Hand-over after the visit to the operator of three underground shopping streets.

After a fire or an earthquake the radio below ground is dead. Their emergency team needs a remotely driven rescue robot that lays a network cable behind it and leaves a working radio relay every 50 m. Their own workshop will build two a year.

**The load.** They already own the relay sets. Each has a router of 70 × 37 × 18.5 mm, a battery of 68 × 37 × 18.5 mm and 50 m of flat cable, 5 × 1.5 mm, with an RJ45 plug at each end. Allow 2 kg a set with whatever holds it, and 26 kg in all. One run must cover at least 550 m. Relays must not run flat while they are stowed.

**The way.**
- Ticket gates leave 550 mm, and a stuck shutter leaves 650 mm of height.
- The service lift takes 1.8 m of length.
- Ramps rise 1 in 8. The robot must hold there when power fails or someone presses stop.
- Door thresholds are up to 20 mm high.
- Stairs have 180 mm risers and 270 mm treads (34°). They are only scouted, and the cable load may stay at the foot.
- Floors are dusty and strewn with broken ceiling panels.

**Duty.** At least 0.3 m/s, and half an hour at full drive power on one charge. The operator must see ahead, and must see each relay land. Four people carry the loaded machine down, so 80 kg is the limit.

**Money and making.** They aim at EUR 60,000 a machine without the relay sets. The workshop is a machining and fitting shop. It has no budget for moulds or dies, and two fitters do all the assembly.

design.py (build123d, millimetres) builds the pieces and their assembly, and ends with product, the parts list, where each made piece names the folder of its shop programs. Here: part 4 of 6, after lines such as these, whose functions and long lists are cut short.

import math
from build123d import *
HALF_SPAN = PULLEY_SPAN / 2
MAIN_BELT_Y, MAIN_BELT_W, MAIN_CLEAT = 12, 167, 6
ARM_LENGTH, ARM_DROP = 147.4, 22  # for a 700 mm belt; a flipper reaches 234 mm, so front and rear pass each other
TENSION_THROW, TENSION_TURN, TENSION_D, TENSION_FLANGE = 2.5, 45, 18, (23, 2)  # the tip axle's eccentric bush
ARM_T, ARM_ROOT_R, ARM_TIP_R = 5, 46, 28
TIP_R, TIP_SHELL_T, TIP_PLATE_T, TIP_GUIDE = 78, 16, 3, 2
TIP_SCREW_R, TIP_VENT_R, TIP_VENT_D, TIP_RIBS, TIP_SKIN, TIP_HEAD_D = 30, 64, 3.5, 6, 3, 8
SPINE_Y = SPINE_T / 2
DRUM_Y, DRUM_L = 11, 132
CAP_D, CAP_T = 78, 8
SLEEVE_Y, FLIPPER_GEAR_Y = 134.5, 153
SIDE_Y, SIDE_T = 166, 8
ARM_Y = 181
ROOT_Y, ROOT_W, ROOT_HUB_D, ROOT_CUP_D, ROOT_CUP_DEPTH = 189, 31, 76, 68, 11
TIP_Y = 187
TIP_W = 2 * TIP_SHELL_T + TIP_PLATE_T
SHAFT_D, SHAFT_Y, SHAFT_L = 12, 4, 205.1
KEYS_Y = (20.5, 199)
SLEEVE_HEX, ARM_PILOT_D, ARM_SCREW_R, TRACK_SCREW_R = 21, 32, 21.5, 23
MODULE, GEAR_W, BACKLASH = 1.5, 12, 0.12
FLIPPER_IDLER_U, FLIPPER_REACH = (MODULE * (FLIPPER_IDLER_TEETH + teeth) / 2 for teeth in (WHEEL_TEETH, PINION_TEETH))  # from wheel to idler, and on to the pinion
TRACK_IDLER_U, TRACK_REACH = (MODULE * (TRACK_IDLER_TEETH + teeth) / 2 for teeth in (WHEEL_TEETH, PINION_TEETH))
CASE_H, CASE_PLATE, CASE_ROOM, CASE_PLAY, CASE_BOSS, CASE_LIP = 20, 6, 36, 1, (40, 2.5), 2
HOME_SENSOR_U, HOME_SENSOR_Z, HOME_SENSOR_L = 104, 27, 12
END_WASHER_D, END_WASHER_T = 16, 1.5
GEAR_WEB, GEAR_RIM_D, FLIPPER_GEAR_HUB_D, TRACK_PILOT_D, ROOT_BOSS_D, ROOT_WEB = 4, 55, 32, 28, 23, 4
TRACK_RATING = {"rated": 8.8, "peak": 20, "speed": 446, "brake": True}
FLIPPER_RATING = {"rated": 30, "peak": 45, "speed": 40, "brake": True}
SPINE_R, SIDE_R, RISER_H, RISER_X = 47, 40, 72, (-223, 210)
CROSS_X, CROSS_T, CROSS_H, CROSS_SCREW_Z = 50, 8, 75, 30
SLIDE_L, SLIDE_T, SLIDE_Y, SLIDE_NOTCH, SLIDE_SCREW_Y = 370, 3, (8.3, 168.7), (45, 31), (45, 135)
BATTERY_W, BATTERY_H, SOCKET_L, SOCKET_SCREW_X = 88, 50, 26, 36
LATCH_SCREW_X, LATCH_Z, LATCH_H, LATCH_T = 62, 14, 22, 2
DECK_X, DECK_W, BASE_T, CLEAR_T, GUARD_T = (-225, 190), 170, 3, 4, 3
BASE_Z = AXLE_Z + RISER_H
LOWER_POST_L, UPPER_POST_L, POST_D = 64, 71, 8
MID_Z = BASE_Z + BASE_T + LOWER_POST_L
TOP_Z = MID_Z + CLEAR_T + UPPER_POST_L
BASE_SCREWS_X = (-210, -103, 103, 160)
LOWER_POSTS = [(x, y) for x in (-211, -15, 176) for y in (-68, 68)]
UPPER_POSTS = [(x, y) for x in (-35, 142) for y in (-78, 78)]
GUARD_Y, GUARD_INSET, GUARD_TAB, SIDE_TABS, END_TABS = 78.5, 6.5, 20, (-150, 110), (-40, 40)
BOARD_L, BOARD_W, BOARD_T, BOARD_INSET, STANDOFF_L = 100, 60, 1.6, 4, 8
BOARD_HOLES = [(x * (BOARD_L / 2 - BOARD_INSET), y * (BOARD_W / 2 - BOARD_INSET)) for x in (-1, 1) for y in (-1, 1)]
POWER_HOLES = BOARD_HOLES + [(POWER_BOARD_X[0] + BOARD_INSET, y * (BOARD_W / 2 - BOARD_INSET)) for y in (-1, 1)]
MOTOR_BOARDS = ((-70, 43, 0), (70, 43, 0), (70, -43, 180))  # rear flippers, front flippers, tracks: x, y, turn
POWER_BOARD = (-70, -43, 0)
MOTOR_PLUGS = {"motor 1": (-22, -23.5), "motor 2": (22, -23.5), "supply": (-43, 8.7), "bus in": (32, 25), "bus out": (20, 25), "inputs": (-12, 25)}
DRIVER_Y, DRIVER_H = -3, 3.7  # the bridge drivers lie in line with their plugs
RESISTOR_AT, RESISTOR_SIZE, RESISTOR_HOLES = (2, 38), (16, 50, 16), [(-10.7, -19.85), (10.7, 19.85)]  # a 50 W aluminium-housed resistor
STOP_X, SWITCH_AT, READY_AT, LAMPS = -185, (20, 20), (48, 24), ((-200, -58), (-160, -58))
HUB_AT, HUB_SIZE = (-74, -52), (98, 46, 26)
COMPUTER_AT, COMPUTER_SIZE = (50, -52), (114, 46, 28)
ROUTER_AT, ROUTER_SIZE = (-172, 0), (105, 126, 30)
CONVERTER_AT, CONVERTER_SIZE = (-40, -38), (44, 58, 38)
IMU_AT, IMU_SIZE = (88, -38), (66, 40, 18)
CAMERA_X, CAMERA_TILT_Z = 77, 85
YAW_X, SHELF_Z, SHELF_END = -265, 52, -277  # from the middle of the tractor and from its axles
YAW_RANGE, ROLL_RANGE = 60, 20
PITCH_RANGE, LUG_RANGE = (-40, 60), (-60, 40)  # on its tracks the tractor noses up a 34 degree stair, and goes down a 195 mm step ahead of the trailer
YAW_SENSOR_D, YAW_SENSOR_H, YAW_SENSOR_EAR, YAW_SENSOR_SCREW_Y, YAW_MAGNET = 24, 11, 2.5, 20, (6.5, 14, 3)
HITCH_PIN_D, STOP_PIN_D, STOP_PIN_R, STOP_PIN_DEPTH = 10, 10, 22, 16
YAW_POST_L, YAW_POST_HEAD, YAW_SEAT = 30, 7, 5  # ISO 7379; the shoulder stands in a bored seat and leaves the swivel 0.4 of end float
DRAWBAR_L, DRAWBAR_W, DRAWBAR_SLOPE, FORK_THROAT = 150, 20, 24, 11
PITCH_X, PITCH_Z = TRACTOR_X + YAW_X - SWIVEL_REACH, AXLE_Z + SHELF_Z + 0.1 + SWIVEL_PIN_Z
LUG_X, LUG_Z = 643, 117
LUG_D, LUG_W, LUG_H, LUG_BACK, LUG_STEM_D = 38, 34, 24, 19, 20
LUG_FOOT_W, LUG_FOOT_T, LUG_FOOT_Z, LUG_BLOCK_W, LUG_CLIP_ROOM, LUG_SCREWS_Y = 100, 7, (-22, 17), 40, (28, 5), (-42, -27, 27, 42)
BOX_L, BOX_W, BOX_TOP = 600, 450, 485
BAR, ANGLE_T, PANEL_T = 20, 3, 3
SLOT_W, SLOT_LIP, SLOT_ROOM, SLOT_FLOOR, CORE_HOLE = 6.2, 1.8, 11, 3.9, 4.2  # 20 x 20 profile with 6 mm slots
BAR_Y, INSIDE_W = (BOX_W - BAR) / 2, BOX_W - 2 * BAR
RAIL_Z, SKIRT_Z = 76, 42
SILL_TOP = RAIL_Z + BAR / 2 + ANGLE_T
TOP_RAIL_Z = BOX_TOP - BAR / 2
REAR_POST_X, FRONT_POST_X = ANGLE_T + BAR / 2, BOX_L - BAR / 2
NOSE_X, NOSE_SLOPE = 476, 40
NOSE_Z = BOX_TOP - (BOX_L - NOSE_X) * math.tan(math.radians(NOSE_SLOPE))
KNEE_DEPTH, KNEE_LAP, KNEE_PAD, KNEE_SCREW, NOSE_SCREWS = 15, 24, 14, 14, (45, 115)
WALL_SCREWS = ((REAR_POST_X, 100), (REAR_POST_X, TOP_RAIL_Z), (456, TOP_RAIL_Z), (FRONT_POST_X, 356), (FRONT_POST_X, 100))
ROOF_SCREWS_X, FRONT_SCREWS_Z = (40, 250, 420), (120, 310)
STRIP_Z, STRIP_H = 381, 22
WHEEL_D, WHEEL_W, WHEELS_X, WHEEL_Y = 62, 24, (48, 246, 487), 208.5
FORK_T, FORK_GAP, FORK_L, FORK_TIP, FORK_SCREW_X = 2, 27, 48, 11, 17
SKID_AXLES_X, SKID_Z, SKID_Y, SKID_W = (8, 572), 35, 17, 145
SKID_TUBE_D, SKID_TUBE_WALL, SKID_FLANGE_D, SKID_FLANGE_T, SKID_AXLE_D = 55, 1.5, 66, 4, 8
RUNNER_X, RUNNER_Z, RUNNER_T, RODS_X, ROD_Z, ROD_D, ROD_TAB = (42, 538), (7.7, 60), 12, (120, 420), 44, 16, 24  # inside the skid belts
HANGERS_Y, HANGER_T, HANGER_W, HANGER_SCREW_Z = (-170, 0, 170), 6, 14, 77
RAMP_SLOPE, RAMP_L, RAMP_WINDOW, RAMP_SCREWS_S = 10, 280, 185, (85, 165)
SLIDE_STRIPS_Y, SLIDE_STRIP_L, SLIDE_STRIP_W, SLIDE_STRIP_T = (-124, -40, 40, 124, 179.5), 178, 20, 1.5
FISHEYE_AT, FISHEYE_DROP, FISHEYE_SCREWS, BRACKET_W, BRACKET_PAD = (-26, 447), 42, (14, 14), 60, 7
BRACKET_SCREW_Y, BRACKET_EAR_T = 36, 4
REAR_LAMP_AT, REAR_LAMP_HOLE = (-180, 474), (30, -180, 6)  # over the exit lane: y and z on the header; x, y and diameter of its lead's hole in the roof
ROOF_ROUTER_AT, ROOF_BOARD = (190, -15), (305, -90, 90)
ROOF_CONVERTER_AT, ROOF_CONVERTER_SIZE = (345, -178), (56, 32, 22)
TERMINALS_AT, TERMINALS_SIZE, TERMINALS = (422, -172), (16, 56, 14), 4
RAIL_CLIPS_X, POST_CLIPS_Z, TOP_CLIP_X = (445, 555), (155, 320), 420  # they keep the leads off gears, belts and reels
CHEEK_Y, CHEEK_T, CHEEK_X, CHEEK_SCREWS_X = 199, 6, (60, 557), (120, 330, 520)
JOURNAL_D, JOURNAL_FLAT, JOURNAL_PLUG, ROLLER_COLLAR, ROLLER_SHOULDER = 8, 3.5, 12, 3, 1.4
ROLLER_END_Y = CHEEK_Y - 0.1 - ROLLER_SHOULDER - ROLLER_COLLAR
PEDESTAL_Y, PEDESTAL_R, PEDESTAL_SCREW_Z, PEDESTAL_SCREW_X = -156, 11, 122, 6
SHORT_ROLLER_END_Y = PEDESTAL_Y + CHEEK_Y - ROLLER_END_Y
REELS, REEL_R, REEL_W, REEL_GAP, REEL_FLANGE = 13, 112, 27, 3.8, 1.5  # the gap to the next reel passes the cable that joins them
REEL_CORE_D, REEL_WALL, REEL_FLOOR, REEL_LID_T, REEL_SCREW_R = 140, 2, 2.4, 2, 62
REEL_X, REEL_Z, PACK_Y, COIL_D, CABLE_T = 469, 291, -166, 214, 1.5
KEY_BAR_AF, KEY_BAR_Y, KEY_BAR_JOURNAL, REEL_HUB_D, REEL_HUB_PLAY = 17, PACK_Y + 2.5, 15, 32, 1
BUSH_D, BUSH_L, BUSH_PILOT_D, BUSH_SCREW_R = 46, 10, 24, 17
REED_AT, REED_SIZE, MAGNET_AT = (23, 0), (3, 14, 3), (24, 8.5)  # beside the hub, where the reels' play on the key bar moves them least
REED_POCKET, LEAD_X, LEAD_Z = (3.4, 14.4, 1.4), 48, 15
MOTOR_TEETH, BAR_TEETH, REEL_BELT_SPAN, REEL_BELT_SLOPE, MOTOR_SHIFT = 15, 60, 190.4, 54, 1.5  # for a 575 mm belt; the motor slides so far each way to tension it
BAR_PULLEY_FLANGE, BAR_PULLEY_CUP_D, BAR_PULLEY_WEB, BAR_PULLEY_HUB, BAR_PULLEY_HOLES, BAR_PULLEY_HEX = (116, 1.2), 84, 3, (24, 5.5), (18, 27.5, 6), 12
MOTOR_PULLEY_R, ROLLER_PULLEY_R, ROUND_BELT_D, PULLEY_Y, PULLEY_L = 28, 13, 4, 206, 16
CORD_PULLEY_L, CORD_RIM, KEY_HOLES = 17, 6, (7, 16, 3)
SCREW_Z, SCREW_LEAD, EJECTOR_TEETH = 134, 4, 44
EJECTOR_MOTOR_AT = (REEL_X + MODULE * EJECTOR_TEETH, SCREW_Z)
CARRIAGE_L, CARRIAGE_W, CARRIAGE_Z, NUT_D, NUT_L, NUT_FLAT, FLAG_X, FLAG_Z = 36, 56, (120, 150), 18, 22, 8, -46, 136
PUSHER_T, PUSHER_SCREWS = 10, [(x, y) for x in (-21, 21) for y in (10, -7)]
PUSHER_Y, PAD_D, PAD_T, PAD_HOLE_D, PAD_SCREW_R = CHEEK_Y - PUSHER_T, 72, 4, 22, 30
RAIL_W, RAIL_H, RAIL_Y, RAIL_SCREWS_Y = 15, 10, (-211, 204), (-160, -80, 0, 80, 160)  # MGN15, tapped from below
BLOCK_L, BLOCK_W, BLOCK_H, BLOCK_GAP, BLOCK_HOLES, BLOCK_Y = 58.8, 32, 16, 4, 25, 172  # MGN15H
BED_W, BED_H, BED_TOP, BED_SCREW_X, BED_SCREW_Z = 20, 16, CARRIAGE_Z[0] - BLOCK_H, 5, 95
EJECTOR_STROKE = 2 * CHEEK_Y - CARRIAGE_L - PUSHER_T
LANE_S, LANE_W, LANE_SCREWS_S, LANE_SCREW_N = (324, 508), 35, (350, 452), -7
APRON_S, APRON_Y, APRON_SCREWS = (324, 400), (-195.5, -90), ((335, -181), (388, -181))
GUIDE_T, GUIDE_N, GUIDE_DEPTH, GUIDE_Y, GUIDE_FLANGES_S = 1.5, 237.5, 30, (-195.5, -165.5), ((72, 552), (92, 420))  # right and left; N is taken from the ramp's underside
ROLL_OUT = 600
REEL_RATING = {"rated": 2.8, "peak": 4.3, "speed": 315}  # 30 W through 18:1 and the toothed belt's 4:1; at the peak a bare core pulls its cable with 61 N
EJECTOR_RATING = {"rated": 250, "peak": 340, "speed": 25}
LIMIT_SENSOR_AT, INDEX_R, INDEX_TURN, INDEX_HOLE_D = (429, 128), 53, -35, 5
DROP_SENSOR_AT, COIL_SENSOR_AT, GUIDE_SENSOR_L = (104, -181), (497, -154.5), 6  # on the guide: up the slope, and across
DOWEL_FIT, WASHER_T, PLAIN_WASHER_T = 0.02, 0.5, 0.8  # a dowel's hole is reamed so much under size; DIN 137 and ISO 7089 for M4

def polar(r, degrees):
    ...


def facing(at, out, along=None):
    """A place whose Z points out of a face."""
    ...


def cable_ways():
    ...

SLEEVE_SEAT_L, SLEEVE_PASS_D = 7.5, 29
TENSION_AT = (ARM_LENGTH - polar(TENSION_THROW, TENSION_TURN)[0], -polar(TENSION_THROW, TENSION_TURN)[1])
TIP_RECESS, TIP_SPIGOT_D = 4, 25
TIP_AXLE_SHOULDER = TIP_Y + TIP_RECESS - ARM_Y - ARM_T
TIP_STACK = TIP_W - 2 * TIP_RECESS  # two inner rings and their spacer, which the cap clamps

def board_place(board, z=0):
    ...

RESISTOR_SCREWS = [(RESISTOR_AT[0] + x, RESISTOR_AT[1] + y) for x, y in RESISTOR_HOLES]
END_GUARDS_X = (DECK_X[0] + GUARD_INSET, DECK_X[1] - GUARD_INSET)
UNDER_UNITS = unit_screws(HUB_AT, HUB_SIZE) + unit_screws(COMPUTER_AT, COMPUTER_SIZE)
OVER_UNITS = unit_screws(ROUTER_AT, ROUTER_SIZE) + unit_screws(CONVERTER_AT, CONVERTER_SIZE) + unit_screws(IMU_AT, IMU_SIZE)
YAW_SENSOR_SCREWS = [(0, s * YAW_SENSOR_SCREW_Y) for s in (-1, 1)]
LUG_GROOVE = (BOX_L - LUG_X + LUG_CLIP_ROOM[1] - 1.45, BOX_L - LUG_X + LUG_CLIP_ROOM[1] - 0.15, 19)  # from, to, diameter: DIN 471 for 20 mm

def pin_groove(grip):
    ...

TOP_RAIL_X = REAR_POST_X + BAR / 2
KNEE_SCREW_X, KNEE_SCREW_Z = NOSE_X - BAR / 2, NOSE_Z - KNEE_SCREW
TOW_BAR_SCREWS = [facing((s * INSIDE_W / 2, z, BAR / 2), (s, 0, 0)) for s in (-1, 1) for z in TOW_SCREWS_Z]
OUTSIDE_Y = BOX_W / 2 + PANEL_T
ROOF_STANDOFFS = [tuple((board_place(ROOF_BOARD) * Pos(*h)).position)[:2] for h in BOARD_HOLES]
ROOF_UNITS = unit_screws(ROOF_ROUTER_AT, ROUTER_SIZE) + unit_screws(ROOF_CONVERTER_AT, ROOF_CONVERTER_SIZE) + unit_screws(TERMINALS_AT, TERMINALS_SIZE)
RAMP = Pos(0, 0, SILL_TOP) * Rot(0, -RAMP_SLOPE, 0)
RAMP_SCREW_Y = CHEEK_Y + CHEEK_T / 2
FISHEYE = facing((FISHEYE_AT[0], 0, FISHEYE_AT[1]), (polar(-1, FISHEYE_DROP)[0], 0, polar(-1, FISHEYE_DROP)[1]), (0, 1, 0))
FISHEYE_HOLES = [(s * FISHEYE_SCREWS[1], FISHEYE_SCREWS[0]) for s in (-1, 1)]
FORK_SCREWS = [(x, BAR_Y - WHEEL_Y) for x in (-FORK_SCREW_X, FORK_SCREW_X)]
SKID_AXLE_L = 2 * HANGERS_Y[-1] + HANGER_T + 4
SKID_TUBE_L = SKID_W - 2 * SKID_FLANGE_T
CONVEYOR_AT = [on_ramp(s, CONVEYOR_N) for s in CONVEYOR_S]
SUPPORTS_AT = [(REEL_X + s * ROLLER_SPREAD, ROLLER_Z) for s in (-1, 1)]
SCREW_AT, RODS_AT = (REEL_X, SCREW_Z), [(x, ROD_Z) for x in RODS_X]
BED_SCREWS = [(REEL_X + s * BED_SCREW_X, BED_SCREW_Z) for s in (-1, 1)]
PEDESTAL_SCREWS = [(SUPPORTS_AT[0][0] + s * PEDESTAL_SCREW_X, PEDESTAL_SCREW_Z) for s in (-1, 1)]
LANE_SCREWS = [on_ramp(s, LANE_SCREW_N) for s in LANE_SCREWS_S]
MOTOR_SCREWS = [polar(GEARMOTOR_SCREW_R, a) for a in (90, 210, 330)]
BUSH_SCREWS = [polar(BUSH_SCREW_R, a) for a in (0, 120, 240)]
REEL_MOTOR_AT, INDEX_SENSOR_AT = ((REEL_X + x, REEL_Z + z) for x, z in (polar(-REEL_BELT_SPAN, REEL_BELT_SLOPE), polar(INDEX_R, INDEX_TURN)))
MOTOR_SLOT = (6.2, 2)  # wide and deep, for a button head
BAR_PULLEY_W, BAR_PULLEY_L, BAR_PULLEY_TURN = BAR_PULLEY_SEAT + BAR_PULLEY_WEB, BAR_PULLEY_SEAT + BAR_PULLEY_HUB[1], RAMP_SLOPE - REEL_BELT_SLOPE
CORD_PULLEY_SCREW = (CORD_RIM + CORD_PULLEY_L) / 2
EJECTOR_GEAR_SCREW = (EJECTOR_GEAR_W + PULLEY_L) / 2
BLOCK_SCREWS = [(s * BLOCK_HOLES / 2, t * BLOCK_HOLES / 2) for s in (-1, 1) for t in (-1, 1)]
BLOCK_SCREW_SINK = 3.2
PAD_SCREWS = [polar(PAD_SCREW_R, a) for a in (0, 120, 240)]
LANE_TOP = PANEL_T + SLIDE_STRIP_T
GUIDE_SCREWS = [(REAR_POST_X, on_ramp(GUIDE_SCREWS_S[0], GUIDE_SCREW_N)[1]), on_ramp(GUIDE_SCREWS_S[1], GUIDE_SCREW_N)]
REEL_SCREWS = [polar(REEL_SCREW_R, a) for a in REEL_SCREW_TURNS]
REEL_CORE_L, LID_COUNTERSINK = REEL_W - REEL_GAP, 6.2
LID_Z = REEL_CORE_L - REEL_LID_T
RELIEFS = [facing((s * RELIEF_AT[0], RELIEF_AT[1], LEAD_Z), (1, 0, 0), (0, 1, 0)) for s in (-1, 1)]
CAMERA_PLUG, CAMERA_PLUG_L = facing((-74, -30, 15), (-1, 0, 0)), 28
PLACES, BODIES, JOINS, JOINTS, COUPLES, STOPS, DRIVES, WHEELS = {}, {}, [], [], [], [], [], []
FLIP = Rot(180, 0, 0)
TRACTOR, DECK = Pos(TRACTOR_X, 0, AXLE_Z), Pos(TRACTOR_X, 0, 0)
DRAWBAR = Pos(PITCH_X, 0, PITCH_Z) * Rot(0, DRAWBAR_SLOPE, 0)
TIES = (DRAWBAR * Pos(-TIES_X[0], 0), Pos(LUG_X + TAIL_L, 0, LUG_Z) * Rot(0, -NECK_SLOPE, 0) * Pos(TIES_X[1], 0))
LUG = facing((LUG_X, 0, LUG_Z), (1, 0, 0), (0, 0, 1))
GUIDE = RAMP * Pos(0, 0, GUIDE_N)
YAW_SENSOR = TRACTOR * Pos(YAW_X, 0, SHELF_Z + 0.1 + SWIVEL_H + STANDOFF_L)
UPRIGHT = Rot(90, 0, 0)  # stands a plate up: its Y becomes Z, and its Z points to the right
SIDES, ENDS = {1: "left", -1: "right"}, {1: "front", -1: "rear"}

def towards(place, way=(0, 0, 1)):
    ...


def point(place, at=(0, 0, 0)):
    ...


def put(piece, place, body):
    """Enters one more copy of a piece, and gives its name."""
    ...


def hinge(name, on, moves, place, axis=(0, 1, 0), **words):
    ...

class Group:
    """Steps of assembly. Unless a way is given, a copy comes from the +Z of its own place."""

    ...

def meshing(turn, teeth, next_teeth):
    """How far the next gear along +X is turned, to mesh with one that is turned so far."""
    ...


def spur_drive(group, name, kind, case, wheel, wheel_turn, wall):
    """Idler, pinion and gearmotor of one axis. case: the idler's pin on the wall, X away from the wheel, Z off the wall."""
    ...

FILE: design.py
class Corner:
    """One of the four pulley axes. Z of its frame points outward, and X toward the middle of the tractor."""

    def __init__(self, end, side):
        self.name, self.side, self.driven = f"{ENDS[end]} {SIDES[side]}", side, end == side
        self.frame = TRACTOR * facing((end * HALF_SPAN, 0, 0), (0, side, 0), (-end, 0, 0))
        self.out, self.swing = (0, side, 0), -ARM_DROP * end * side
        self.pulley, self.flipper, self.tip = f"{self.name} pulley", f"{self.name} flipper", f"{self.name} tip wheel"
        self.track = f"{SIDES[side]} track" if self.driven else self.pulley

    def at(self, y, u=0):
        return self.frame * Pos(u, 0, y)

    def arm(self, y, u=0):
        return self.frame * Rot(0, 0, self.swing) * Pos(u, 0, y)

    def fit_pulley(self, hull, spine):
        hull.bearing(6901, self.at(SHAFT_Y), spine, self.pulley)
        group = Group(self.pulley, self.pulley)
        self.drum = group.fit("Main pulley", self.at(DRUM_Y))
        if self.driven:
            gear = group.fit("Track gear", self.at(DRUM_Y), way=towards(self.frame * FLIP))
            group.fit("Button screw M4x10", *[self.at(DRUM_Y + GEAR_W - GEAR_WEB) * Pos(*polar(TRACK_SCREW_R, a)) * FLIP for a in (45, 135, 225, 315)])
            motor = spur_drive(hull, self.track, "Track", self.at(SPINE_Y, TRACK_IDLER_U), gear, 0, spine)
            DRIVES.append({"joint": self.track, "by": motor, **TRACK_RATING})
        cap = group.fit("Pulley cap", self.at(DRUM_Y + DRUM_L - CAP_T), join=(self.drum, "press"))
        group.bearing(6804, self.at(DRUM_Y + DRUM_L - 7), cap, self.flipper)
        shaft = Group(f"{self.name} shaft", self.pulley)
        shaft.fit("Pulley shaft", self.at(SHAFT_Y))
        shaft.fit("Shaft key", self.at(KEYS_Y[0]), way=towards(self.frame, (1, 0, 0)))
        shaft.fit("Circlip 12", self.at(SPINE_Y) * Rot(0, 0, 180), way=towards(self.frame, (1, 0, 0)), join=(f"Pulley shaft-{len(PLACES['Pulley shaft'])}", "snap"))
        group.take(shaft, towards(self.frame * FLIP), SHAFT_L + 10)
        hull.take(group, self.out, SIDE_Y + 20)
        hinge(self.track, "hull", self.pulley, self.frame)

    def fit_flipper_drive(self, side, plate):
        side.bearing(6805, self.at(SIDE_Y + 7) * FLIP, plate, self.flipper)
        sleeve = side.fit("Flipper sleeve", self.arm(SLEEVE_Y), body=self.flipper, travel=50)
        side.bearing(6901, self.at(ARM_Y), sleeve, self.pulley, body=self.flipper)
        gear = side.fit("Flipper gear", self.arm(FLIPPER_GEAR_Y), way=towards(self.frame * FLIP), body=self.flipper)
        side.fit("Circlip 20", self.arm(FLIPPER_GEAR_Y - 1.2), way=towards(self.frame * FLIP), body=self.flipper, join=(sleeve, "snap"))
        motor = spur_drive(side, self.flipper, "Flipper", self.at(SIDE_Y, FLIPPER_IDLER_U) * FLIP, gear, -self.swing, plate)
        side.fit("Shim ring", self.at(SIDE_Y - CASE_H + CASE_PLATE - SLEEVE_SEAT_L) * FLIP, body=self.flipper)
        side.fit("Home sensor", self.at(SIDE_Y, HOME_SENSOR_U) * Pos(0, HOME_SENSOR_Z * towards(self.frame, (0, 1, 0))[2]) * FLIP)  # it sees the arm's edge go by
        hinge(self.flipper, "hull", self.flipper, self.frame)
        DRIVES.append({"joint": self.flipper, "by": motor, **FLIPPER_RATING})

    def fit_flipper(self, hull):
        arm = Group(f"{self.name} arm", self.flipper)
        arm.fit("Flipper arm", self.arm(ARM_Y))
        arm.fit("Tension bush", self.arm(ARM_Y) * Pos(*TENSION_AT) * Rot(0, 0, TENSION_TURN), way=towards(self.frame * FLIP))
        arm.fit("Tip axle", self.arm(ARM_Y + ARM_T, ARM_LENGTH))
        arm.fit("Countersunk screw M6x16", self.arm(ARM_Y, ARM_LENGTH) * FLIP)
        hull.take(arm, self.out)
        hull.fit("Button screw M4x10", *[self.arm(ARM_Y + ARM_T) * Pos(*polar(ARM_SCREW_R, 60 * k)) for k in range(6)], body=self.flipper)
        hull.fit("Shaft key", self.at(KEYS_Y[1]), body=self.pulley, path=[towards(self.frame, (3, 0, 0)), towards(self.frame, (0, 0, 40))])
        root = Group(f"{self.name} root pulley", self.pulley)
        hub = root.fit("Root hub", self.at(ROOT_Y))
        rim = root.fit("Root rim", self.arm(ROOT_Y), join=(hub, "press"))
        hull.take(root, self.out)
        hull.fit("Shaft end washer", self.at(SHAFT_Y + SHAFT_L), body=self.pulley)
        hull.fit("Button screw M4x10", self.at(SHAFT_Y + SHAFT_L + END_WASHER_T), body=self.pulley)
        wheel, middle = Group(self.tip, self.tip), self.arm(TIP_Y + TIP_W / 2, ARM_LENGTH)
        wheel.fit("Tip plate", middle * Pos(0, 0, -TIP_PLATE_T / 2))
        for half in (middle * Rot(0, 180, 0), middle):
            face = half * Pos(0, 0, TIP_W / 2)
            shell = wheel.fit("Tip shell", face * FLIP, way=towards(half))
            wheel.fit("Button screw M3x16", *[face * Pos(*polar(TIP_SCREW_R, 120 * k), -3) for k in range(3)])
            if half is middle:
                wheel.fit("Bearing spacer", middle * Pos(0, 0, 6 - TIP_STACK / 2), body=self.flipper)
            wheel.bearing(6901, face * Pos(0, 0, -TIP_RECESS - 6), shell, self.flipper)
        hull.take(wheel, self.out)
        cap = self.arm(ARM_Y + ARM_T + TIP_AXLE_SHOULDER + TIP_STACK, ARM_LENGTH)
        hull.fit("Axle cap", cap, body=self.flipper)
        hull.fit("Button screw M6x12", cap * Pos(0, 0, 2), body=self.flipper)
        belt = hull.fit("Flipper belt", self.arm(TIP_Y + TIP_W / 2), body=self.flipper, travel=TIP_W + 10)  # over the guide rim, with the tension bush turned in
        hinge(self.tip, self.flipper, self.tip, middle)
        COUPLES.append({"follows": self.tip, "drive": self.track, "between": [shell, rim], "belt": belt})


def fit_hull(hull):
    spine = hull.fit("Spine", TRACTOR * UPRIGHT)
    hull.fit("Cross member", *[TRACTOR * facing((end * CROSS_X, 0, 0), (1, 0, 0), (0, 1, 0)) for end in ENDS], way=(0, 1, 0), travel=SIDE_Y + 20)
    hull.fit("Cap screw M4x12", *[TRACTOR * Pos(end * CROSS_X, 0, 4.5 - SPINE_R) * FLIP for end in ENDS])
    for side in SIDES:
        half, out = TRACTOR * facing((0, 0, 0), (0, side, 0), (-side, 0, 0)), (0, side, 0)
        corners = [Corner(end, side) for end in (side, -side)]
        hull.fit("Battery socket", half * Pos(0, 0, SPINE_Y))
        hull.fit("Cap screw M4x12", *[half * Pos(s * SOCKET_SCREW_X, 0, SPINE_Y + 4) for s in (-1, 1)])
        for corner in corners:
            corner.fit_pulley(hull, spine)
        for up, piece in ((1, "Slide plate"), (-1, "Belly plate")):
            slide = TRACTOR * facing((0, 0, up * (CROSS_H - 0.05) / 2), (0, 0, up), (up * side, 0, 0))
            hull.fit(piece, slide, way=out, travel=SIDE_Y + 20)
            hull.fit("Countersunk screw M3x8", *[slide * Pos(end * CROSS_X, y, SLIDE_T) for end in ENDS for y in SLIDE_SCREW_Y])
        hull.fit("Dowel 5x16", *[half * Pos(end * CROSS_X, 0, SIDE_Y - 8) for end in ENDS])
        JOINS.extend([f"Dowel 5x16-{len(PLACES['Dowel 5x16']) - k}", f"Cross member-{2 - k if side < 0 else 1 + k}", "press"] for k in (0, 1))
        group = Group(f"{SIDES[side]} side", "hull")
        plate = group.fit("Side plate", half * Pos(0, 0, SIDE_Y))
        for corner in corners:
            corner.fit_flipper_drive(group, plate)
        hull.take(group, out, SIDE_Y + 30)
        outside = half * Pos(0, 0, SIDE_Y + SIDE_T)
        hull.fit("Button screw M4x16", *[outside * Pos(end * CROSS_X, s * CROSS_SCREW_Z) for end in ENDS for s in (-1, 1)])
        hull.fit("Battery", half * Pos(0, 0, SPINE_Y + SOCKET_L - 8), travel=SIDE_Y + 30)
        hull.fit("Battery latch", outside * Pos(0, LATCH_Z))
        hull.fit("Button screw M4x10", *[outside * Pos(end * LATCH_SCREW_X, LATCH_Z, LATCH_T) for end in ENDS])
        belt = hull.fit("Main belt", corners[0].at(MAIN_BELT_Y + MAIN_BELT_W / 2), travel=MAIN_BELT_W + 50)
        COUPLES.append({"follows": corners[1].track, "drive": corners[0].track, "between": [corners[1].drum, corners[0].drum], "belt": belt})
        for corner in corners:
            corner.fit_flipper(hull)


def fit_board(group, piece, place):
    """place: the middle of the board, on the plate under it."""
    holes = POWER_HOLES if piece == "Power board" else BOARD_HOLES
    group.fit("Standoff", *[place * Pos(*h) for h in holes])
    board = Group(f"{piece.lower()} {len(PLACES.get(piece, ())) + 1}", group.body)
    copy = board.fit(piece, place * Pos(0, 0, STANDOFF_L))
    if piece == "Motor board":
        board.fit("Heat sink", *[place * Pos(MOTOR_PLUGS[f"motor {n}"][0], DRIVER_Y, STANDOFF_L + BOARD_T) for n in (1, 2)], join=(copy, "glue"))
    group.take(board, (0, 0, 1), 40)
    group.fit("Button screw M3x6", *[place * Pos(*h, STANDOFF_L + BOARD_T) for h in holes])


def fit_deck(hull):
    floor = DECK * Pos(0, 0, BASE_Z + BASE_T)
    base = Group("deck base", "hull")
    plate = base.fit("Deck base", DECK * Pos(0, 0, BASE_Z))
    for piece, (start, _) in zip(("Long grommet", "Short grommet", "Short grommet"), cable_ways()):
        base.fit(piece, DECK * Pos(start, 0, BASE_Z), join=(plate, "glue"))
    base.fit("Lower post", *[floor * Pos(*p) for p in LOWER_POSTS])
    base.fit("Button screw M4x10", *[floor * Pos(*p, -BASE_T) * FLIP for p in LOWER_POSTS])
    base.fit("Lamp", *[floor * Pos(*p, -BASE_T) for p in LAMPS], way=(0, 0, -1))
    base.fit("Lamp nut", *[floor * Pos(*p) for p in LAMPS])
    hull.take(base, (0, 0, 1))
    hull.fit("Button screw M4x10", *[floor * Pos(x, 0) for x in BASE_SCREWS_X])
    hull.fit("Brake resistor", floor * Pos(*RESISTOR_AT))
    hull.fit("Button screw M3x6", *[floor * Pos(*p, 2) for p in RESISTOR_SCREWS])
    for piece, board in [("Motor board", b) for b in MOTOR_BOARDS] + [("Power board", POWER_BOARD)]:
        fit_board(hull, piece, floor * board_place(board))
    hull.fit("Left guard", floor * Pos(0, GUARD_Y + GUARD_T / 2) * UPRIGHT, way=(0, 0, 1), travel=80)
    for name, piece, guard, button, at, lock in (("right guard", "Right guard", floor * Pos(0, GUARD_T / 2 - GUARD_Y) * UPRIGHT, "Stop button", (STOP_X, LOWER_POST_L / 2), "Stop button nut"),
                                                 ("rear guard", "End guard", floor * facing((END_GUARDS_X[0] + GUARD_T / 2, 0, 0), (-1, 0, 0), (0, -1, 0)), "Main switch", SWITCH_AT, "Main switch nut"),
                                                 ("front guard", "End guard", floor * facing((END_GUARDS_X[1] - GUARD_T / 2, 0, 0), (1, 0, 0), (0, 1, 0)), "Headlamp", SWITCH_AT, "Headlamp nut")):
        group = Group(name, "hull")
        group.fit(piece, guard)
        group.fit(button, guard * Pos(*at, GUARD_T))
        group.fit(lock, guard * Pos(*at) * FLIP)
        if button == "Main switch":
            group.fit("Ready lamp", guard * Pos(*READY_AT, GUARD_T))
            group.fit("Ready lamp nut", guard * Pos(*READY_AT) * FLIP)
        hull.take(group, (0, 0, 1), 80)

    under, over = DECK * Pos(0, 0, MID_Z), DECK * Pos(0, 0, MID_Z + CLEAR_T)
    middle = Group("middle deck", "hull")
    middle.fit("Middle deck", under)
    middle.fit("Upper post", *[over * Pos(*p) for p in UPPER_POSTS])
    middle.fit("Countersunk screw M4x12", *[under * Pos(*p) * FLIP for p in UPPER_POSTS])
    for piece, at in (("Tractor router", ROUTER_AT), ("Camera supply", CONVERTER_AT), ("Inertial sensor", IMU_AT)):
        middle.fit(piece, over * Pos(*at))
    middle.fit("Countersunk screw M3x8", *[under * Pos(*p) * FLIP for p in OVER_UNITS])
    for piece, at in (("Network hub", HUB_AT), ("Computer", COMPUTER_AT)):
        middle.fit(piece, under * Pos(*at) * FLIP)
    middle.fit("Countersunk screw M3x8", *[over * Pos(*p) for p in UNDER_UNITS])
    hull.take(middle, (0, 0, 1))
    hull.fit("Button screw M4x12", *[over * Pos(*p) for p in LOWER_POSTS])

    top, camera = Group("camera deck", "hull"), DECK * Pos(CAMERA_X, 0, TOP_Z + CLEAR_T)
    top.fit("Camera deck", DECK * Pos(0, 0, TOP_Z))
    parts = [put("Camera base", camera, "hull"), put("Camera yoke", camera, "camera yoke"), put("Camera head", camera * Pos(0, 0, CAMERA_TILT_Z), "camera head")]
    top.step(parts, (0, 0, 1), 40)
    top.fit("Camera plug", camera * CAMERA_PLUG, join=(parts[0], "press"))
    top.fit("Tripod screw", camera * Pos(0, 0, -CLEAR_T) * FLIP)
    hull.take(top, (0, 0, 1))
    hull.fit("Button screw M4x12", *[DECK * Pos(*p, TOP_Z + CLEAR_T) for p in UPPER_POSTS])
    hinge("camera pan", "hull", "camera yoke", camera, (0, 0, 1), range=[-170, 170])
    hinge("camera tilt", "camera yoke", "camera head", camera * Pos(0, 0, CAMERA_TILT_Z), (0, -1, 0), range=[-30, 90])
    DRIVES.append({"joint": "camera pan", "by": parts[:2], "rated": 0.3, "peak": 0.5, "speed": 90})
    DRIVES.append({"joint": "camera tilt", "by": parts[1:], "rated": 0.2, "peak": 0.3, "speed": 70})


def slot_nuts(group, places, way, travel):
    """places: on the bar's face, Z out of it and Y along the slot; the farthest from the open end goes in first."""
    for place in sorted(places, key=lambda p: p.position.dot(Vector(way))):
        group.fit("Slot nut", place, way=way, travel=travel)


def framed(name, piece, place, length, nuts, clips):
    """A bar with the slot nuts and cable clips that are slid in from its far end. nuts, clips: (point on the bar's middle line, face)."""
    group, along = Group(name, "trailer"), Vector(towards(place))
    bar = group.fit(piece, place)
    in_slot = lambda at, out: facing(Vector(at) + Vector(out) * BAR / 2, out, along.cross(Vector(out)))
    slot_nuts(group, [in_slot(*nut_at) for nut_at in nuts], towards(place), length + 10)
    for clip_at in clips:
        group.fit("Cable clip", in_slot(*clip_at), way=towards(place), travel=length + 10, join=(bar, "clamp"))
    return group


def fit_frame(trailer):
    ahead, up = (1, 0, 0), (0, 0, 1)
    for side in SIDES:
        y = side * BAR_Y
        nuts = [((x + s * FORK_SCREW_X, y, RAIL_Z), (0, 0, -1)) for x in WHEELS_X for s in (-1, 1)] + [((x, y, RAIL_Z), (0, -side, 0)) for x in CHEEK_SCREWS_X]
        clips = [((x, y, RAIL_Z), up) for x in RAIL_CLIPS_X]
        trailer.take(framed(f"{SIDES[side]} bottom rail", "Bottom rail", facing((ANGLE_T, y, RAIL_Z), ahead, up), BOX_L, nuts, clips), (0, side, 0))
        if side > 0:
            trailer.fit("Rear sill", Pos(0, 0, SILL_TOP))
            trailer.fit("Front sill", Pos(BOX_L, 0, SILL_TOP) * Rot(0, 0, 180))
        for piece, x, more in (("Rear post", REAR_POST_X, (STRIP_Z,)), ("Front post", FRONT_POST_X, FRONT_SCREWS_Z)):
            nuts = [((x, y, z), (0, side, 0)) for at, z in WALL_SCREWS if at == x] + [((x, y, z), ahead) for z in more]
            nuts += [((x, y, z), (0, 1, 0)) for at, z in GUIDE_SCREWS if at == x and side < 0]
            clips = [((x, y, z), (-1, 0, 0)) for z in POST_CLIPS_Z if x == FRONT_POST_X]
            trailer.take(framed(f"{SIDES[side]} {piece.lower()}", piece, Pos(x, y, SILL_TOP), BOX_TOP - SILL_TOP, nuts, clips), up)
            trailer.fit("Button screw M5x35", Pos(x, y, RAIL_Z - BAR / 2) * FLIP)


def fit_tow_bar(trailer):
    """The screws in its ends stand out by the thickness of a slot's lips, and are tightened through the holes behind them."""
    group, place = Group("tow bar", "trailer"), facing((BOX_L - BAR, 0, LUG_Z), (1, 0, 0), (0, 1, 0))
    group.fit("Tow bar", place)
    for screw_at in TOW_BAR_SCREWS:
        group.fit("Button screw M5x12", place * screw_at * Pos(0, 0, SLOT_LIP))
    trailer.take(group, (0, 0, 1), NOSE_Z - LUG_Z + BAR)


def fit_top_frame(trailer):
    trailer.fit("Header", Pos(0, 0, BOX_TOP))
    for side in SIDES:
        y = side * BAR_Y
        nuts = [((x, y, TOP_RAIL_Z), (0, 0, 1)) for x in ROOF_SCREWS_X] + [((WALL_SCREWS[2][0], y, TOP_RAIL_Z), (0, side, 0))]
        clips = [((TOP_CLIP_X, y, TOP_RAIL_Z), (0, 0, -1))]
        trailer.take(framed(f"{SIDES[side]} top rail", "Top rail", facing((TOP_RAIL_X, y, TOP_RAIL_Z), (1, 0, 0), (0, 0, 1)), NOSE_X, nuts, clips), (0, side, 0))
        trailer.fit("Button screw M5x35", facing((0, y, TOP_RAIL_Z), (-1, 0, 0)))
    for side in SIDES:
        y = side * BAR_Y
        trailer.fit("Knee", Pos(0, y + BAR / 2) * UPRIGHT, way=(0, side, 0))
        trailer.fit("Button screw M5x30", facing((BOX_L, y, KNEE_SCREW_Z), (1, 0, 0)))
    trailer.fit("Cross bar", across((KNEE_SCREW_X, BOX_TOP + BAR / 2), -BOX_W / 2), way=(0, 0, 1))
    trailer.fit("Button screw M5x50", *[Pos(KNEE_SCREW_X, s * BAR_Y, BOX_TOP + BAR) for s in SIDES])
    trailer.fit("Cross strip", facing((REAR_POST_X + BAR / 2, 0, STRIP_Z), (1, 0, 0), (0, 1, 0)))
    trailer.fit("Button screw M4x8", *[facing((REAR_POST_X + BAR / 2 + PANEL_T, s * BAR_Y, STRIP_Z), (1, 0, 0)) for s in SIDES])


def across(at, y, side=1):
    """A place at (x, z) on an axis across the trailer; Z points to that side."""
    return facing((at[0], y, at[1]), (0, side, 0), (1, 0, 0))


def along_belt(first, second, y):
    return facing((first[0], y, first[1]), (0, -1, 0), (second[0] - first[0], 0, second[1] - first[1]))


def fit_running_gear(trailer):
    for side in SIDES:
        for k, x in enumerate(WHEELS_X):
            name, back = f"{SIDES[side]} wheel {k + 1}", Pos(x, side * WHEEL_Y, RAIL_Z - BAR / 2) * Rot(0, 0, 90 - 90 * side)
            axle = across((x, WHEEL_D / 2), side * WHEEL_Y, side)
            trailer.fit("Wheel fork", back, way=(0, 0, -1))
            trailer.fit("Spring washer", *[back * Pos(*p, -FORK_T) * FLIP for p in FORK_SCREWS], travel=60)
            trailer.fit("Button screw M4x8", *[back * Pos(*p, -FORK_T - WASHER_T) * FLIP for p in FORK_SCREWS], travel=60)
            WHEELS.append([name, trailer.unit(("Wheel spacer", "Skate wheel"), axle, name, (0, 0, -1), 70)[1]])
            trailer.fit("Button screw M8x45", axle * Pos(0, 0, FORK_GAP / 2 + FORK_T), travel=60)
            trailer.fit("Lock nut M8", axle * FLIP * Pos(0, 0, FORK_GAP / 2 + FORK_T), travel=20)
            hinge(name, "trailer", name, axle)
    tubes = {}
    for end, x, sill_x in ((-1, SKID_AXLES_X[0], 0), (1, SKID_AXLES_X[1], BOX_L)):
        axle = Group(f"{ENDS[end]} skid axle", "trailer")
        axle.fit("Skid axle", across((x, SKID_Z), -SKID_AXLE_L / 2))

        def hang(y, side):
            axle.fit(f"{ENDS[end].capitalize()} hanger", facing((x, y - end * HANGER_T / 2, SKID_Z), (0, end, 0), (-end, 0, 0)), way=(0, side, 0), travel=SKID_AXLE_L / 2 + 20)
            axle.fit("Set screw M3x5", Pos(x, y, SKID_Z - SKID_AXLE_D / 2 - 5) * FLIP)

        hang(HANGERS_Y[1], 1)
        for side in SIDES:
            roller, middle = Group(*[f"{ENDS[end]} {SIDES[side]} skid roller"] * 2), side * (SKID_Y + SKID_W / 2)
            tubes[end, side] = roller.fit("Skid tube", across((x, SKID_Z), middle - SKID_TUBE_L / 2))
            for s in SIDES:
                roller.fit("Skid flange", across((x, SKID_Z), middle + s * SKID_TUBE_L / 2, s), join=(tubes[end, side], "press"))
            axle.fit("Skid spacer", across((x, SKID_Z), side * (HANGER_T / 2 + 0.1), side), travel=SKID_AXLE_L / 2 + 20)
            axle.take(roller, (0, side, 0), SKID_AXLE_L / 2 + 20)
            hang(HANGERS_Y[1 + side], side)
            hinge(roller.name, "trailer", roller.body, across((x, SKID_Z), middle))
        trailer.take(axle, (0, 0, -1), 70)
        trailer.fit("Button screw M3x8", *[facing((sill_x, y, HANGER_SCREW_Z), (end, 0, 0)) for y in HANGERS_Y])
    for side in SIDES:
        belt = trailer.fit("Skid belt", along_belt(*[(x, SKID_Z) for x in SKID_AXLES_X], side * (SKID_Y + SKID_W / 2)), in_place="wound")  # led round rollers and runner, then spliced
        COUPLES.append({"follows": f"front {SIDES[side]} skid roller", "drive": f"rear {SIDES[side]} skid roller", "between": [tubes[1, side], tubes[-1, side]], "belt": belt})


def roller(name, at, driven, start=-ROLLER_END_Y):
    group = Group(name, name)
    group.tube = group.fit("Roller tube" if start == -ROLLER_END_Y else "Short roller tube", across(at, start))
    group.fit("Drive journal" if driven else "Journal", across(at, ROLLER_END_Y), join=(group.tube, "glue"))
    group.fit("Journal", across(at, start, -1), join=(group.tube, "glue"))
    hinge(name, "trailer", name, across(at, 0))
    return group


def fit_hub(group, piece, at, side, body, screw_z, turn=0, length=PULLEY_L):
    """A pulley or gear outside a cheek, with its hub toward the cheek; its set screw bears on the shaft's flat."""
    place = across(at, side * (PULLEY_Y + length), side) * Rot(0, 0, turn) * FLIP
    hub = Group(f"{body} hub", body)
    copy = hub.fit(piece, place)
    hub.fit("Set screw M3x5", place * facing((JOURNAL_FLAT + 5, 0, screw_z), (1, 0, 0)))
    group.take(hub, (0, side, 0))
    return copy


def on_key_bar(y):
    """Z points to the left, and -X down the exit lane."""
    return facing((REEL_X, y, REEL_Z), (0, 1, 0), towards(RAMP, (1, 0, 0)))


def fit_reels(pusher, key_bar, supports):
    """Each reel's collar hangs in the hook of the one behind it, so only the ejector moves the pack along the key bar.

    One step of the ejector pushes the first reel off the bar; when the hook's mouth comes round to the exit lane, that reel rolls out by its own weight, and nose down the laid cable draws it out.
    To load, a reel stands at the sill while the outer end of the last one loaded is plugged in through its lid and its strain relief is pressed into the rib.
    It is rolled up the lane into the hook, and the ejector draws it onto the bar, which the vees in its hub turn into line."""
    exits, down_the_lane = [], towards(RAMP, (-1, 0, 0))
    for k in reversed(range(REELS)):
        reel, place = Group(*[f"reel {k + 1}"] * 2), on_key_bar(PACK_Y + k * REEL_W)
        drum, floor = reel.fit("Reel drum", place), place * Pos(0, 0, REEL_FLOOR)
        reel.fit("Cable coil", place * Pos(0, 0, REEL_FLANGE), in_place="wound")
        for piece in ("Relay router", "Relay battery"):
            reel.fit(piece, floor)
        reel.fit("Reed switch", floor * Pos(*REED_AT, -REED_POCKET[2]), join=(drum, "glue"))
        reel.fit("Strain relief", *[place * at for at in RELIEFS[k == REELS - 1:]], way=(0, 1, 0), travel=20, join=(drum, "snap"))
        lid = Group(f"{reel.name} lid", reel.body)
        cover = lid.fit("Reel lid", place * Pos(0, 0, LID_Z))
        lid.fit("Magnet", place * Pos(*MAGNET_AT, LID_Z), join=(cover, "glue"))
        reel.take(lid, (0, 1, 0), 20)
        reel.fit("Lid screw", *[place * Pos(*p, REEL_CORE_L) for p in REEL_SCREWS])
        pusher.take(reel, down_the_lane, 2 * REEL_R + 20)
        if k == REELS - 1:
            hinge("reels", "pusher", reel.body, place)  # all reels turn with the key bar on two idle rollers, and this last one leaves like the others
            COUPLES.extend({"follows": support.name, "drive": "reels", "between": [support.tube, drum], "friction": True} for support in supports)
            COUPLES.append({"follows": "key bar", "drive": "reels", "ratio": 1, "between": [key_bar, drum]})  # a hexagon in its hub, and no gear
        else:
            exits.append({"name": reel.name, "type": "turn-slide", "on": "pusher", "moves": reel.body, "at": point(place), "axis": down_the_lane, "about": [0, 1, 0], "range": [0, ROLL_OUT],
                          "after": {**{f"reel {n + 1}.slide": ROLL_OUT for n in range(k)}, "ejector": (k + 1) * REEL_W}, "holds_by": [drum, key_bar],
                          "loose": True})  # only once the ejector has pushed it off the key bar
    return exits[::-1]


def fit_pusher(pusher):
    """The slide on its bed, with the lead screw."""
    bed, face = Pos(REEL_X, 0, BED_TOP), across(SCREW_AT, PUSHER_Y, -1)
    pusher.fit("Rail bed", bed, body="trailer")
    pusher.unit(("Guide rail", "Guide block"), bed, "pusher", body="trailer")
    pusher.fit("Cap screw M4x25", *[bed * Pos(0, y, -BED_H) * FLIP for y in RAIL_SCREWS_Y], body="trailer")
    carriage = pusher.fit("Carriage", face, way=(0, 0, 1))
    pusher.fit("Cap screw M3x30", *[Pos(REEL_X + x, BLOCK_Y + y, CARRIAGE_Z[1] - BLOCK_SCREW_SINK) for x, y in BLOCK_SCREWS])
    screw_parts = pusher.unit(("Lead nut", "Lead screw"), across(SCREW_AT, 0), "lead screw", (0, 1, 0), 2 * CHEEK_Y + 40)
    pusher.fit("Set screw M4x8", face * facing((0, NUT_FLAT + 8, NUT_L / 2), (0, 1, 0)))
    back = face * Pos(0, 0, -PUSHER_T)
    plate = pusher.fit("Pusher", back, way=(0, 1, 0))
    pusher.fit("Countersunk screw M5x25", *[back * Pos(*p) * FLIP for p in PUSHER_SCREWS])
    pad = on_key_bar(PUSHER_Y - PAD_T)
    pusher.fit("Pusher pad", pad, way=(0, -1, 0))
    pusher.fit("Countersunk screw M3x10", *[pad * Pos(*p) * FLIP for p in PAD_SCREWS])
    COUPLES.append({"follows": "lead screw", "drive": "ejector", "ratio": 360 / SCREW_LEAD, "between": screw_parts[::-1], "unit": True})
    return plate, carriage

def fit_reel_drive(trailer):
    left, right, inward = (0, 1, 0), (0, -1, 0), (0, -1, 0)
    drive = Group("reel drive", "trailer")
    cheek_copy = drive.fit("Left cheek", Pos(0, CHEEK_Y) * UPRIGHT)
    axes = dict(zip(("rear conveyor roller", "front conveyor roller", "rear support roller", "front support roller", "lead screw"), (*CONVEYOR_AT, *SUPPORTS_AT, SCREW_AT)))
    for name, at in axes.items():
        drive.bearing(688, across(at, CHEEK_Y + 5, -1), cheek_copy, name)
    face = across(REEL_MOTOR_AT, CHEEK_Y, -1) * Rot(0, 0, REEL_BELT_SLOPE - 90)
    reel_motor = drive.unit(("Reel motor", "Reel motor shaft"), face, "reel motor", turn=90)
    drive.fit("Button screw M3x10", *[face * Pos(*p, MOTOR_SLOT[1] - CHEEK_T) * FLIP for p in MOTOR_SCREWS])
    drive.fit("Index sensor", across(INDEX_SENSOR_AT, CHEEK_Y, -1))
    drive.fit("Limit sensor", across(LIMIT_SENSOR_AT, CHEEK_Y + CHEEK_T))
    seat_of_bush = across((REEL_X, REEL_Z), CHEEK_Y + CHEEK_T)
    drive.fit("Bar bush", seat_of_bush)
    drive.fit("Cap screw M4x12", *[seat_of_bush * Pos(*p, BUSH_L - 4) for p in BUSH_SCREWS])
    bar, tip = Group("key bar", "key bar"), on_key_bar(KEY_BAR_Y)
    key_bar = bar.fit("Key bar", tip)
    drive.take(bar, inward)
    bar_pulley = drive.fit("Bar pulley", on_key_bar(PULLEY_Y), body=bar.body)
    drive.fit("Shaft end washer", on_key_bar(PULLEY_Y + BAR_PULLEY_L), body=bar.body)
    drive.fit("Button screw M4x10", on_key_bar(PULLEY_Y + BAR_PULLEY_L + END_WASHER_T), body=bar.body)
    hinge(bar.name, "trailer", bar.body, tip)
    drive.fit("Runner rod", *[across(at, CHEEK_Y, -1) for at in RODS_AT])
    drive.fit("Countersunk screw M5x16", *[across(at, CHEEK_Y + CHEEK_T) for at in RODS_AT])
    for y in (SKID_Y + SKID_W / 2, -SKID_Y - SKID_W / 2):
        drive.fit("Skid runner", Pos(0, y + RUNNER_T / 2) * UPRIGHT, travel=2 * CHEEK_Y)
        drive.fit("Set screw M4x8", *[Pos(x, y, ROD_Z + ROD_D / 2 + 8) for x in RODS_X])
    rollers = {name: roller(name, axes[name], *more) for name, *more in (("rear conveyor roller", False), ("front conveyor roller", True), ("front support roller", False), ("rear support roller", False, SHORT_ROLLER_END_Y))}
    for group in rollers.values():
        drive.take(group, inward)
    conveyor = drive.fit("Conveyor belt", along_belt(*CONVEYOR_AT, 0), travel=2 * CHEEK_Y + 20)

    pusher = Group("pusher", "pusher")
    plate, carriage = fit_pusher(pusher)
    exits = fit_reels(pusher, key_bar, [rollers[f"{end} support roller"] for end in ENDS.values()])
    drive.take(pusher, inward, 2 * CHEEK_Y + 40)
    drive.fit("Button screw M4x16", *[across(at, CHEEK_Y + CHEEK_T) for at in BED_SCREWS])

    side = Group("right cheek", "trailer")
    other_cheek = side.fit("Right cheek", Pos(0, -CHEEK_Y) * UPRIGHT)
    for name, at in axes.items():
        if name != "rear support roller":
            side.bearing(688, across(at, -CHEEK_Y - 5), other_cheek, name)
    lane = Group("exit lane", "trailer")
    lane.fit("Exit lane", RAMP * Pos(sum(LANE_S) / 2, -CHEEK_Y, LANE_TOP) * Rot(0, 0, 90))
    lane.fit("Apron", RAMP * Pos(0, 0, LANE_TOP - ANGLE_T - PANEL_T), way=towards(RAMP * FLIP))
    lane.fit("Countersunk screw M3x6", *[RAMP * Pos(*p, LANE_TOP) for p in APRON_SCREWS])
    side.take(lane, left)
    side.fit("Button screw M4x8", *[across(at, ANGLE_T - CHEEK_Y) for at in LANE_SCREWS], travel=60)
    pedestal = side.fit("Pedestal", across(SUPPORTS_AT[0], PEDESTAL_Y, -1), way=left)
    side.fit("Button screw M4x12", *[across(at, -CHEEK_Y - CHEEK_T, -1) for at in PEDESTAL_SCREWS])
    side.bearing(688, across(SUPPORTS_AT[0], PEDESTAL_Y - 5), pedestal, "rear support roller")
    gear_turn = meshing(0, EJECTOR_TEETH, EJECTOR_TEETH)
    face = across(EJECTOR_MOTOR_AT, -CHEEK_Y) * Rot(0, 0, 180)
    ejector_motor = side.unit(("Ejector motor", "Ejector motor shaft"), face, "ejector motor", turn=180 - gear_turn)
    side.fit("Countersunk screw M3x10", *[face * Pos(*p, -CHEEK_T) * FLIP for p in MOTOR_SCREWS])
    side.fit("Limit sensor", across(LIMIT_SENSOR_AT, -CHEEK_Y - CHEEK_T, -1))
    drive.take(side, right, 130)
    drive.fit("Countersunk screw M5x16", *[across(at, -CHEEK_Y - CHEEK_T, -1) for at in RODS_AT])
    drive.fit("Button screw M4x16", *[across(at, -CHEEK_Y - CHEEK_T, -1) for at in BED_SCREWS])

    gears = [fit_hub(drive, "Ejector gear", at, -1, body, EJECTOR_GEAR_SCREW, turn) for at, body, turn in ((SCREW_AT, "lead screw", 0), (EJECTOR_MOTOR_AT, "ejector motor", gear_turn))]
    belt = drive.fit("Reel belt", along_belt(REEL_MOTOR_AT, (REEL_X, REEL_Z), PULLEY_Y + (BAR_PULLEY_FLANGE[1] + CORD_PULLEY_L - CORD_RIM) / 2), way=left)
    motor_pulley = fit_hub(drive, "Motor pulley", REEL_MOTOR_AT, 1, "reel motor", CORD_PULLEY_SCREW, -REEL_BELT_SLOPE, CORD_PULLEY_L)
    roller_pulley = fit_hub(drive, "Roller pulley", CONVEYOR_AT[1], 1, "front conveyor roller", CORD_PULLEY_SCREW, 0, CORD_PULLEY_L)
    cord = drive.fit("Conveyor cord", along_belt(REEL_MOTOR_AT, CONVEYOR_AT[1], PULLEY_Y + CORD_PULLEY_L - CORD_RIM / 2), in_place="wound")  # endless: it is stretched over its pulleys
    COUPLES.append({"follows": "reel motor", "drive": "key bar", "between": [motor_pulley, bar_pulley], "belt": belt})
    COUPLES.append({"follows": "front conveyor roller", "drive": "reel motor", "between": [roller_pulley, motor_pulley], "belt": cord})
    trailer.take(drive, (0, 0, 1), BOX_TOP)
    for s in SIDES:
        from_below = [[0, -s * 25, 0], [30, 0, 0], [0, 0, -RAIL_Z]]
        trailer.fit("Spring washer", *[across((x, RAIL_Z), s * CHEEK_Y, -s) for x in CHEEK_SCREWS_X], path=from_below)
        trailer.fit("Button screw M4x12", *[across((x, RAIL_Z), s * (CHEEK_Y - WASHER_T), -s) for x in CHEEK_SCREWS_X], path=from_below)

    hinge("reel motor", "trailer", "reel motor", across(REEL_MOTOR_AT, 0))
    hinge("lead screw", "trailer", "lead screw", across(SCREW_AT, 0))
    hinge("ejector motor", "trailer", "ejector motor", across(EJECTOR_MOTOR_AT, 0))
    JOINTS.append({"name": "ejector", "type": "slide", "on": "trailer", "moves": "pusher", "at": [REEL_X, BLOCK_Y, CARRIAGE_Z[0]], "axis": [0, -1, 0], "range": [0, EJECTOR_STROKE]})
    JOINTS.extend(exits)
    STOPS.extend({"joint": "ejector", "at": at, "between": pair} for at, pair in ((0, [plate, cheek_copy]), (EJECTOR_STROKE, [carriage, other_cheek])))
    COUPLES.append({"follows": "rear conveyor roller", "drive": "front conveyor roller", "between": [rollers["rear conveyor roller"].tube, rollers["front conveyor roller"].tube], "belt": conveyor})
    COUPLES.append({"follows": "ejector motor", "drive": "lead screw", "ratio": -1, "between": gears[::-1]})
    DRIVES.append({"joint": "reels", "by": reel_motor, **REEL_RATING})
    DRIVES.append({"joint": "ejector", "by": ejector_motor, **EJECTOR_RATING})


def fit_ramp(trailer):
    floor = Group("ramp", "trailer")
    ramp = floor.fit("Ramp", RAMP)
    floor.fit("Slide strip", *[RAMP * Pos(3, y, PANEL_T) for y in SLIDE_STRIPS_Y], join=(ramp, "glue"))
    trailer.take(floor, (0, 0, 1), BOX_TOP)
    trailer.fit("Countersunk screw M3x8", *[RAMP * Pos(s, y, PANEL_T) for s in RAMP_SCREWS_S for y in (-RAMP_SCREW_Y, RAMP_SCREW_Y)])


def fit_reel_guide(trailer):
    guide = Group("reel guide", "trailer")
    guide.fit("Reel guide", GUIDE)
    for piece, at in (("Drop sensor", DROP_SENSOR_AT), ("Coil sensor", COIL_SENSOR_AT)):
        guide.fit(piece, GUIDE * Pos(*at, GUIDE_T))
        guide.fit("Sensor nut", GUIDE * Pos(*at) * FLIP)
    trailer.take(guide, towards(RAMP, (-1, 0, 0)), BOX_L)
    for piece, rise in (("Washer M4", 0), ("Spring washer", PLAIN_WASHER_T), ("Button screw M4x8", PLAIN_WASHER_T + WASHER_T)):
        trailer.fit(piece, *[across(at, GUIDE_T + rise - INSIDE_W / 2) for at in GUIDE_SCREWS])


def fit_covers(trailer):
    roof, top = Group("roof", "trailer"), Pos(0, 0, BOX_TOP + PANEL_T)
    roof.fit("Roof", Pos(0, 0, BOX_TOP))
    roof.fit("Trailer router", top * Pos(*ROOF_ROUTER_AT))
    roof.fit("Trailer supply", top * Pos(*ROOF_CONVERTER_AT))
    roof.fit("Terminal strip", top * Pos(*TERMINALS_AT))
    roof.fit("Button screw M3x8", *[Pos(*p, BOX_TOP) * FLIP for p in ROOF_UNITS])
    fit_board(roof, "Motor board", top * board_place(ROOF_BOARD))
    roof.fit("Nut M3", *[Pos(*p, BOX_TOP) * FLIP for p in ROOF_STANDOFFS])
    camera = Group("rear camera", "trailer")
    camera.fit("Camera bracket", Pos())
    camera.fit("Rear camera", FISHEYE)
    camera.fit("Button screw M3x12", *[FISHEYE * Pos(*p, -BRACKET_PAD) * FLIP for p in FISHEYE_HOLES])
    trailer.take(camera, (-1, 0, 0))
    trailer.fit("Button screw M3x12", *[facing((-BRACKET_EAR_T, s * BRACKET_SCREW_Y, TOP_RAIL_Z), (-1, 0, 0)) for s in SIDES])
    trailer.fit("Nut M3", *[facing((ANGLE_T, s * BRACKET_SCREW_Y, TOP_RAIL_Z), (1, 0, 0)) for s in SIDES])
    y, z = REAR_LAMP_AT
    trailer.fit("Lamp", facing((0, y, z), (1, 0, 0)), way=(-1, 0, 0))
    trailer.fit("Lamp nut", facing((ANGLE_T, y, z), (1, 0, 0)))
    trailer.take(roof, (0, 0, 1))
    trailer.fit("Button screw M4x8", *[top * Pos(x, s * BAR_Y) for x in ROOF_SCREWS_X for s in SIDES])
    nose = facing((NOSE_X, 0, BOX_TOP), (polar(1, 90 - NOSE_SLOPE)[0], 0, polar(1, 90 - NOSE_SLOPE)[1]), (0, 1, 0))
    trailer.fit("Nose panel", nose)
    trailer.fit("Button screw M4x8", *[nose * Pos(s * BAR_Y, -down, PANEL_T) for down in NOSE_SCREWS for s in SIDES])
    front = facing((BOX_L, 0, 0), (1, 0, 0), (0, 1, 0))
    trailer.fit("Front panel", front)
    trailer.fit("Button screw M4x8", *[front * Pos(s * BAR_Y, z, PANEL_T) for z in FRONT_SCREWS_Z for s in SIDES])
    for side in SIDES:
        trailer.fit("Side wall", Pos(0, side * (BOX_W + PANEL_T) / 2 + PANEL_T / 2) * UPRIGHT, way=(0, side, 0))
        trailer.fit("Wall screw", *[across(at, side * OUTSIDE_Y, side) for at in WALL_SCREWS])


def fit_hitch(robot, trailer):
    fork = Group("lug", "trailer")
    foot = fork.fit("Lug foot", LUG * Pos(0, 0, BOX_L - LUG_X))
    lug = fork.fit("Drawbar lug", LUG, body="lug")
    fork.fit("Circlip 20", LUG * Pos(0, 0, LUG_GROOVE[0] + 0.05), way=(-1, 0, 0), body="lug", join=(lug, "snap"))
    trailer.take(fork, (1, 0, 0))
    trailer.fit("Button screw M4x16", *[facing((BOX_L + LUG_FOOT_T, y, LUG_Z), (1, 0, 0)) for y in LUG_SCREWS_Y])
    post = TRACTOR * Pos(YAW_X, 0, SHELF_Z)
    stop = robot.fit("Stop pin", post * Pos(STOP_PIN_R, 0, -STOP_PIN_DEPTH), join=("Spine-1", "press"))
    swivel = robot.fit("Hitch swivel", post * Pos(0, 0, 0.1), body="swivel")
    pivot = robot.fit("Yaw post", post * Pos(0, 0, -YAW_SEAT))
    robot.fit("Yaw magnet", post * Pos(0, 0, YAW_POST_L - YAW_SEAT + YAW_POST_HEAD), join=(pivot, "glue"))
    robot.fit("Standoff", *[YAW_SENSOR * Pos(*p, -STANDOFF_L) for p in YAW_SENSOR_SCREWS], body="swivel")
    robot.fit("Yaw sensor", YAW_SENSOR, body="swivel")
    robot.fit("Button screw M3x8", *[YAW_SENSOR * Pos(*p, YAW_SENSOR_EAR) for p in YAW_SENSOR_SCREWS], body="swivel")
    bar = robot.fit("Drawbar", DRAWBAR, body="drawbar", way=(-1, 0, 0))
    for piece, at, grip, body in (("Hitch pin", (PITCH_X, PITCH_Z), DRAWBAR_W, "drawbar"), ("Lug pin", (LUG_X, LUG_Z), LUG_W, "lug")):
        if body == "lug":
            robot.take(trailer, (-1, 0, 0))
        place = across(at, -grip / 2)
        pin = robot.fit(piece, place, way=(0, -1, 0), travel=50, body=body)
        robot.fit("E-clip", place * Pos(0, 0, pin_groove(grip)[0]) * Rot(0, 0, 90), way=(0, 0, 1), body=body, join=(pin, "snap"))
    robot.fit("Cable tie", *TIES, body="drawbar", join=(bar, "tie"), in_place="tied")
    for name, on, moves, place, axis, swing, pair in (("hitch yaw", "hull", "swivel", post, (0, 0, 1), (-YAW_RANGE, YAW_RANGE), [swivel, stop]),
                                                      ("hitch pitch", "swivel", "drawbar", DRAWBAR, (0, 1, 0), PITCH_RANGE, [bar, swivel]),
                                                      ("trailer pitch", "drawbar", "lug", LUG, (0, 1, 0), LUG_RANGE, [lug, bar]),
                                                      ("hitch roll", "lug", "trailer", LUG, (1, 0, 0), (-ROLL_RANGE, ROLL_RANGE), [foot, lug])):
        hinge(name, on, moves, place, axis, range=list(swing))
        STOPS.extend({"joint": name, "at": at, "between": pair} for at in swing)


def lay_out():
    robot, trailer = Group("robot", "hull"), Group("trailer", "trailer")
    fit_hull(robot)
    fit_deck(robot)
    fit_frame(trailer)
    fit_tow_bar(trailer)
    fit_reel_drive(trailer)
    fit_ramp(trailer)
    fit_running_gear(trailer)
    fit_top_frame(trailer)
    fit_reel_guide(trailer)
    fit_covers(trailer)
    fit_hitch(robot, trailer)
    return robot.steps


def placed(solid, piece):
    return [place * solid for place in PLACES[piece]]


BLACK_LEAD, RED_LEAD, WHITE_LEAD, GREY_LEAD, BLUE_LEAD, ORANGE_LEAD = "black rubber", "red rubber", "white rubber", "#b9bcc4 rubber", "#bcd4ee rubber", "orange rubber"


def run(body, d, corners, frame=Pos()):
    """Straight from corner to corner, with bends of three diameters and a little more."""
    corners = [(frame * Pos(*c)).position for c in corners]
    legs = [b - a for a, b in zip(corners, corners[1:])]
    through = [(corners[0], legs[0])]
    for k, (corner, before, after) in enumerate(zip(corners[1:], legs, legs[1:])):
        room = min((corner - through[-1][0]).length, after.length / (1 + (k < len(legs) - 2)))
        reach = min(3.3 * d * math.tan(math.radians(before.get_angle(after)) / 2), room)
        through += [(corner - before.normalized() * reach, before), (corner + after.normalized() * reach, after)]
    through += [(corners[-1], legs[-1])]
    through = [p for p, before in zip(through, [None] + through) if not before or (p[0] - before[0]).length > 0.5]
    return [[body, [round(v, 2) for v in at], [round(v, 3) for v in way.normalized()]] for at, way in through]


def lead(d, finish, *runs):
    return {"d": d, "finish": finish, "through": [p for part in runs for p in part]}


def into(board, plugs, name, floor, height, contact=(0, 0)):
    """The last two corners of a lead that comes down into a plug from that height."""
    x, y, _ = (board_place(board) * Pos(*plugs[name]) * Pos(*contact)).position
    tall = name.startswith(("motor", "drive", "supply", "battery", "resistor"))
    return [(x, y, height), (x, y, floor + STANDOFF_L + BOARD_T + (10 if tall else 7))]
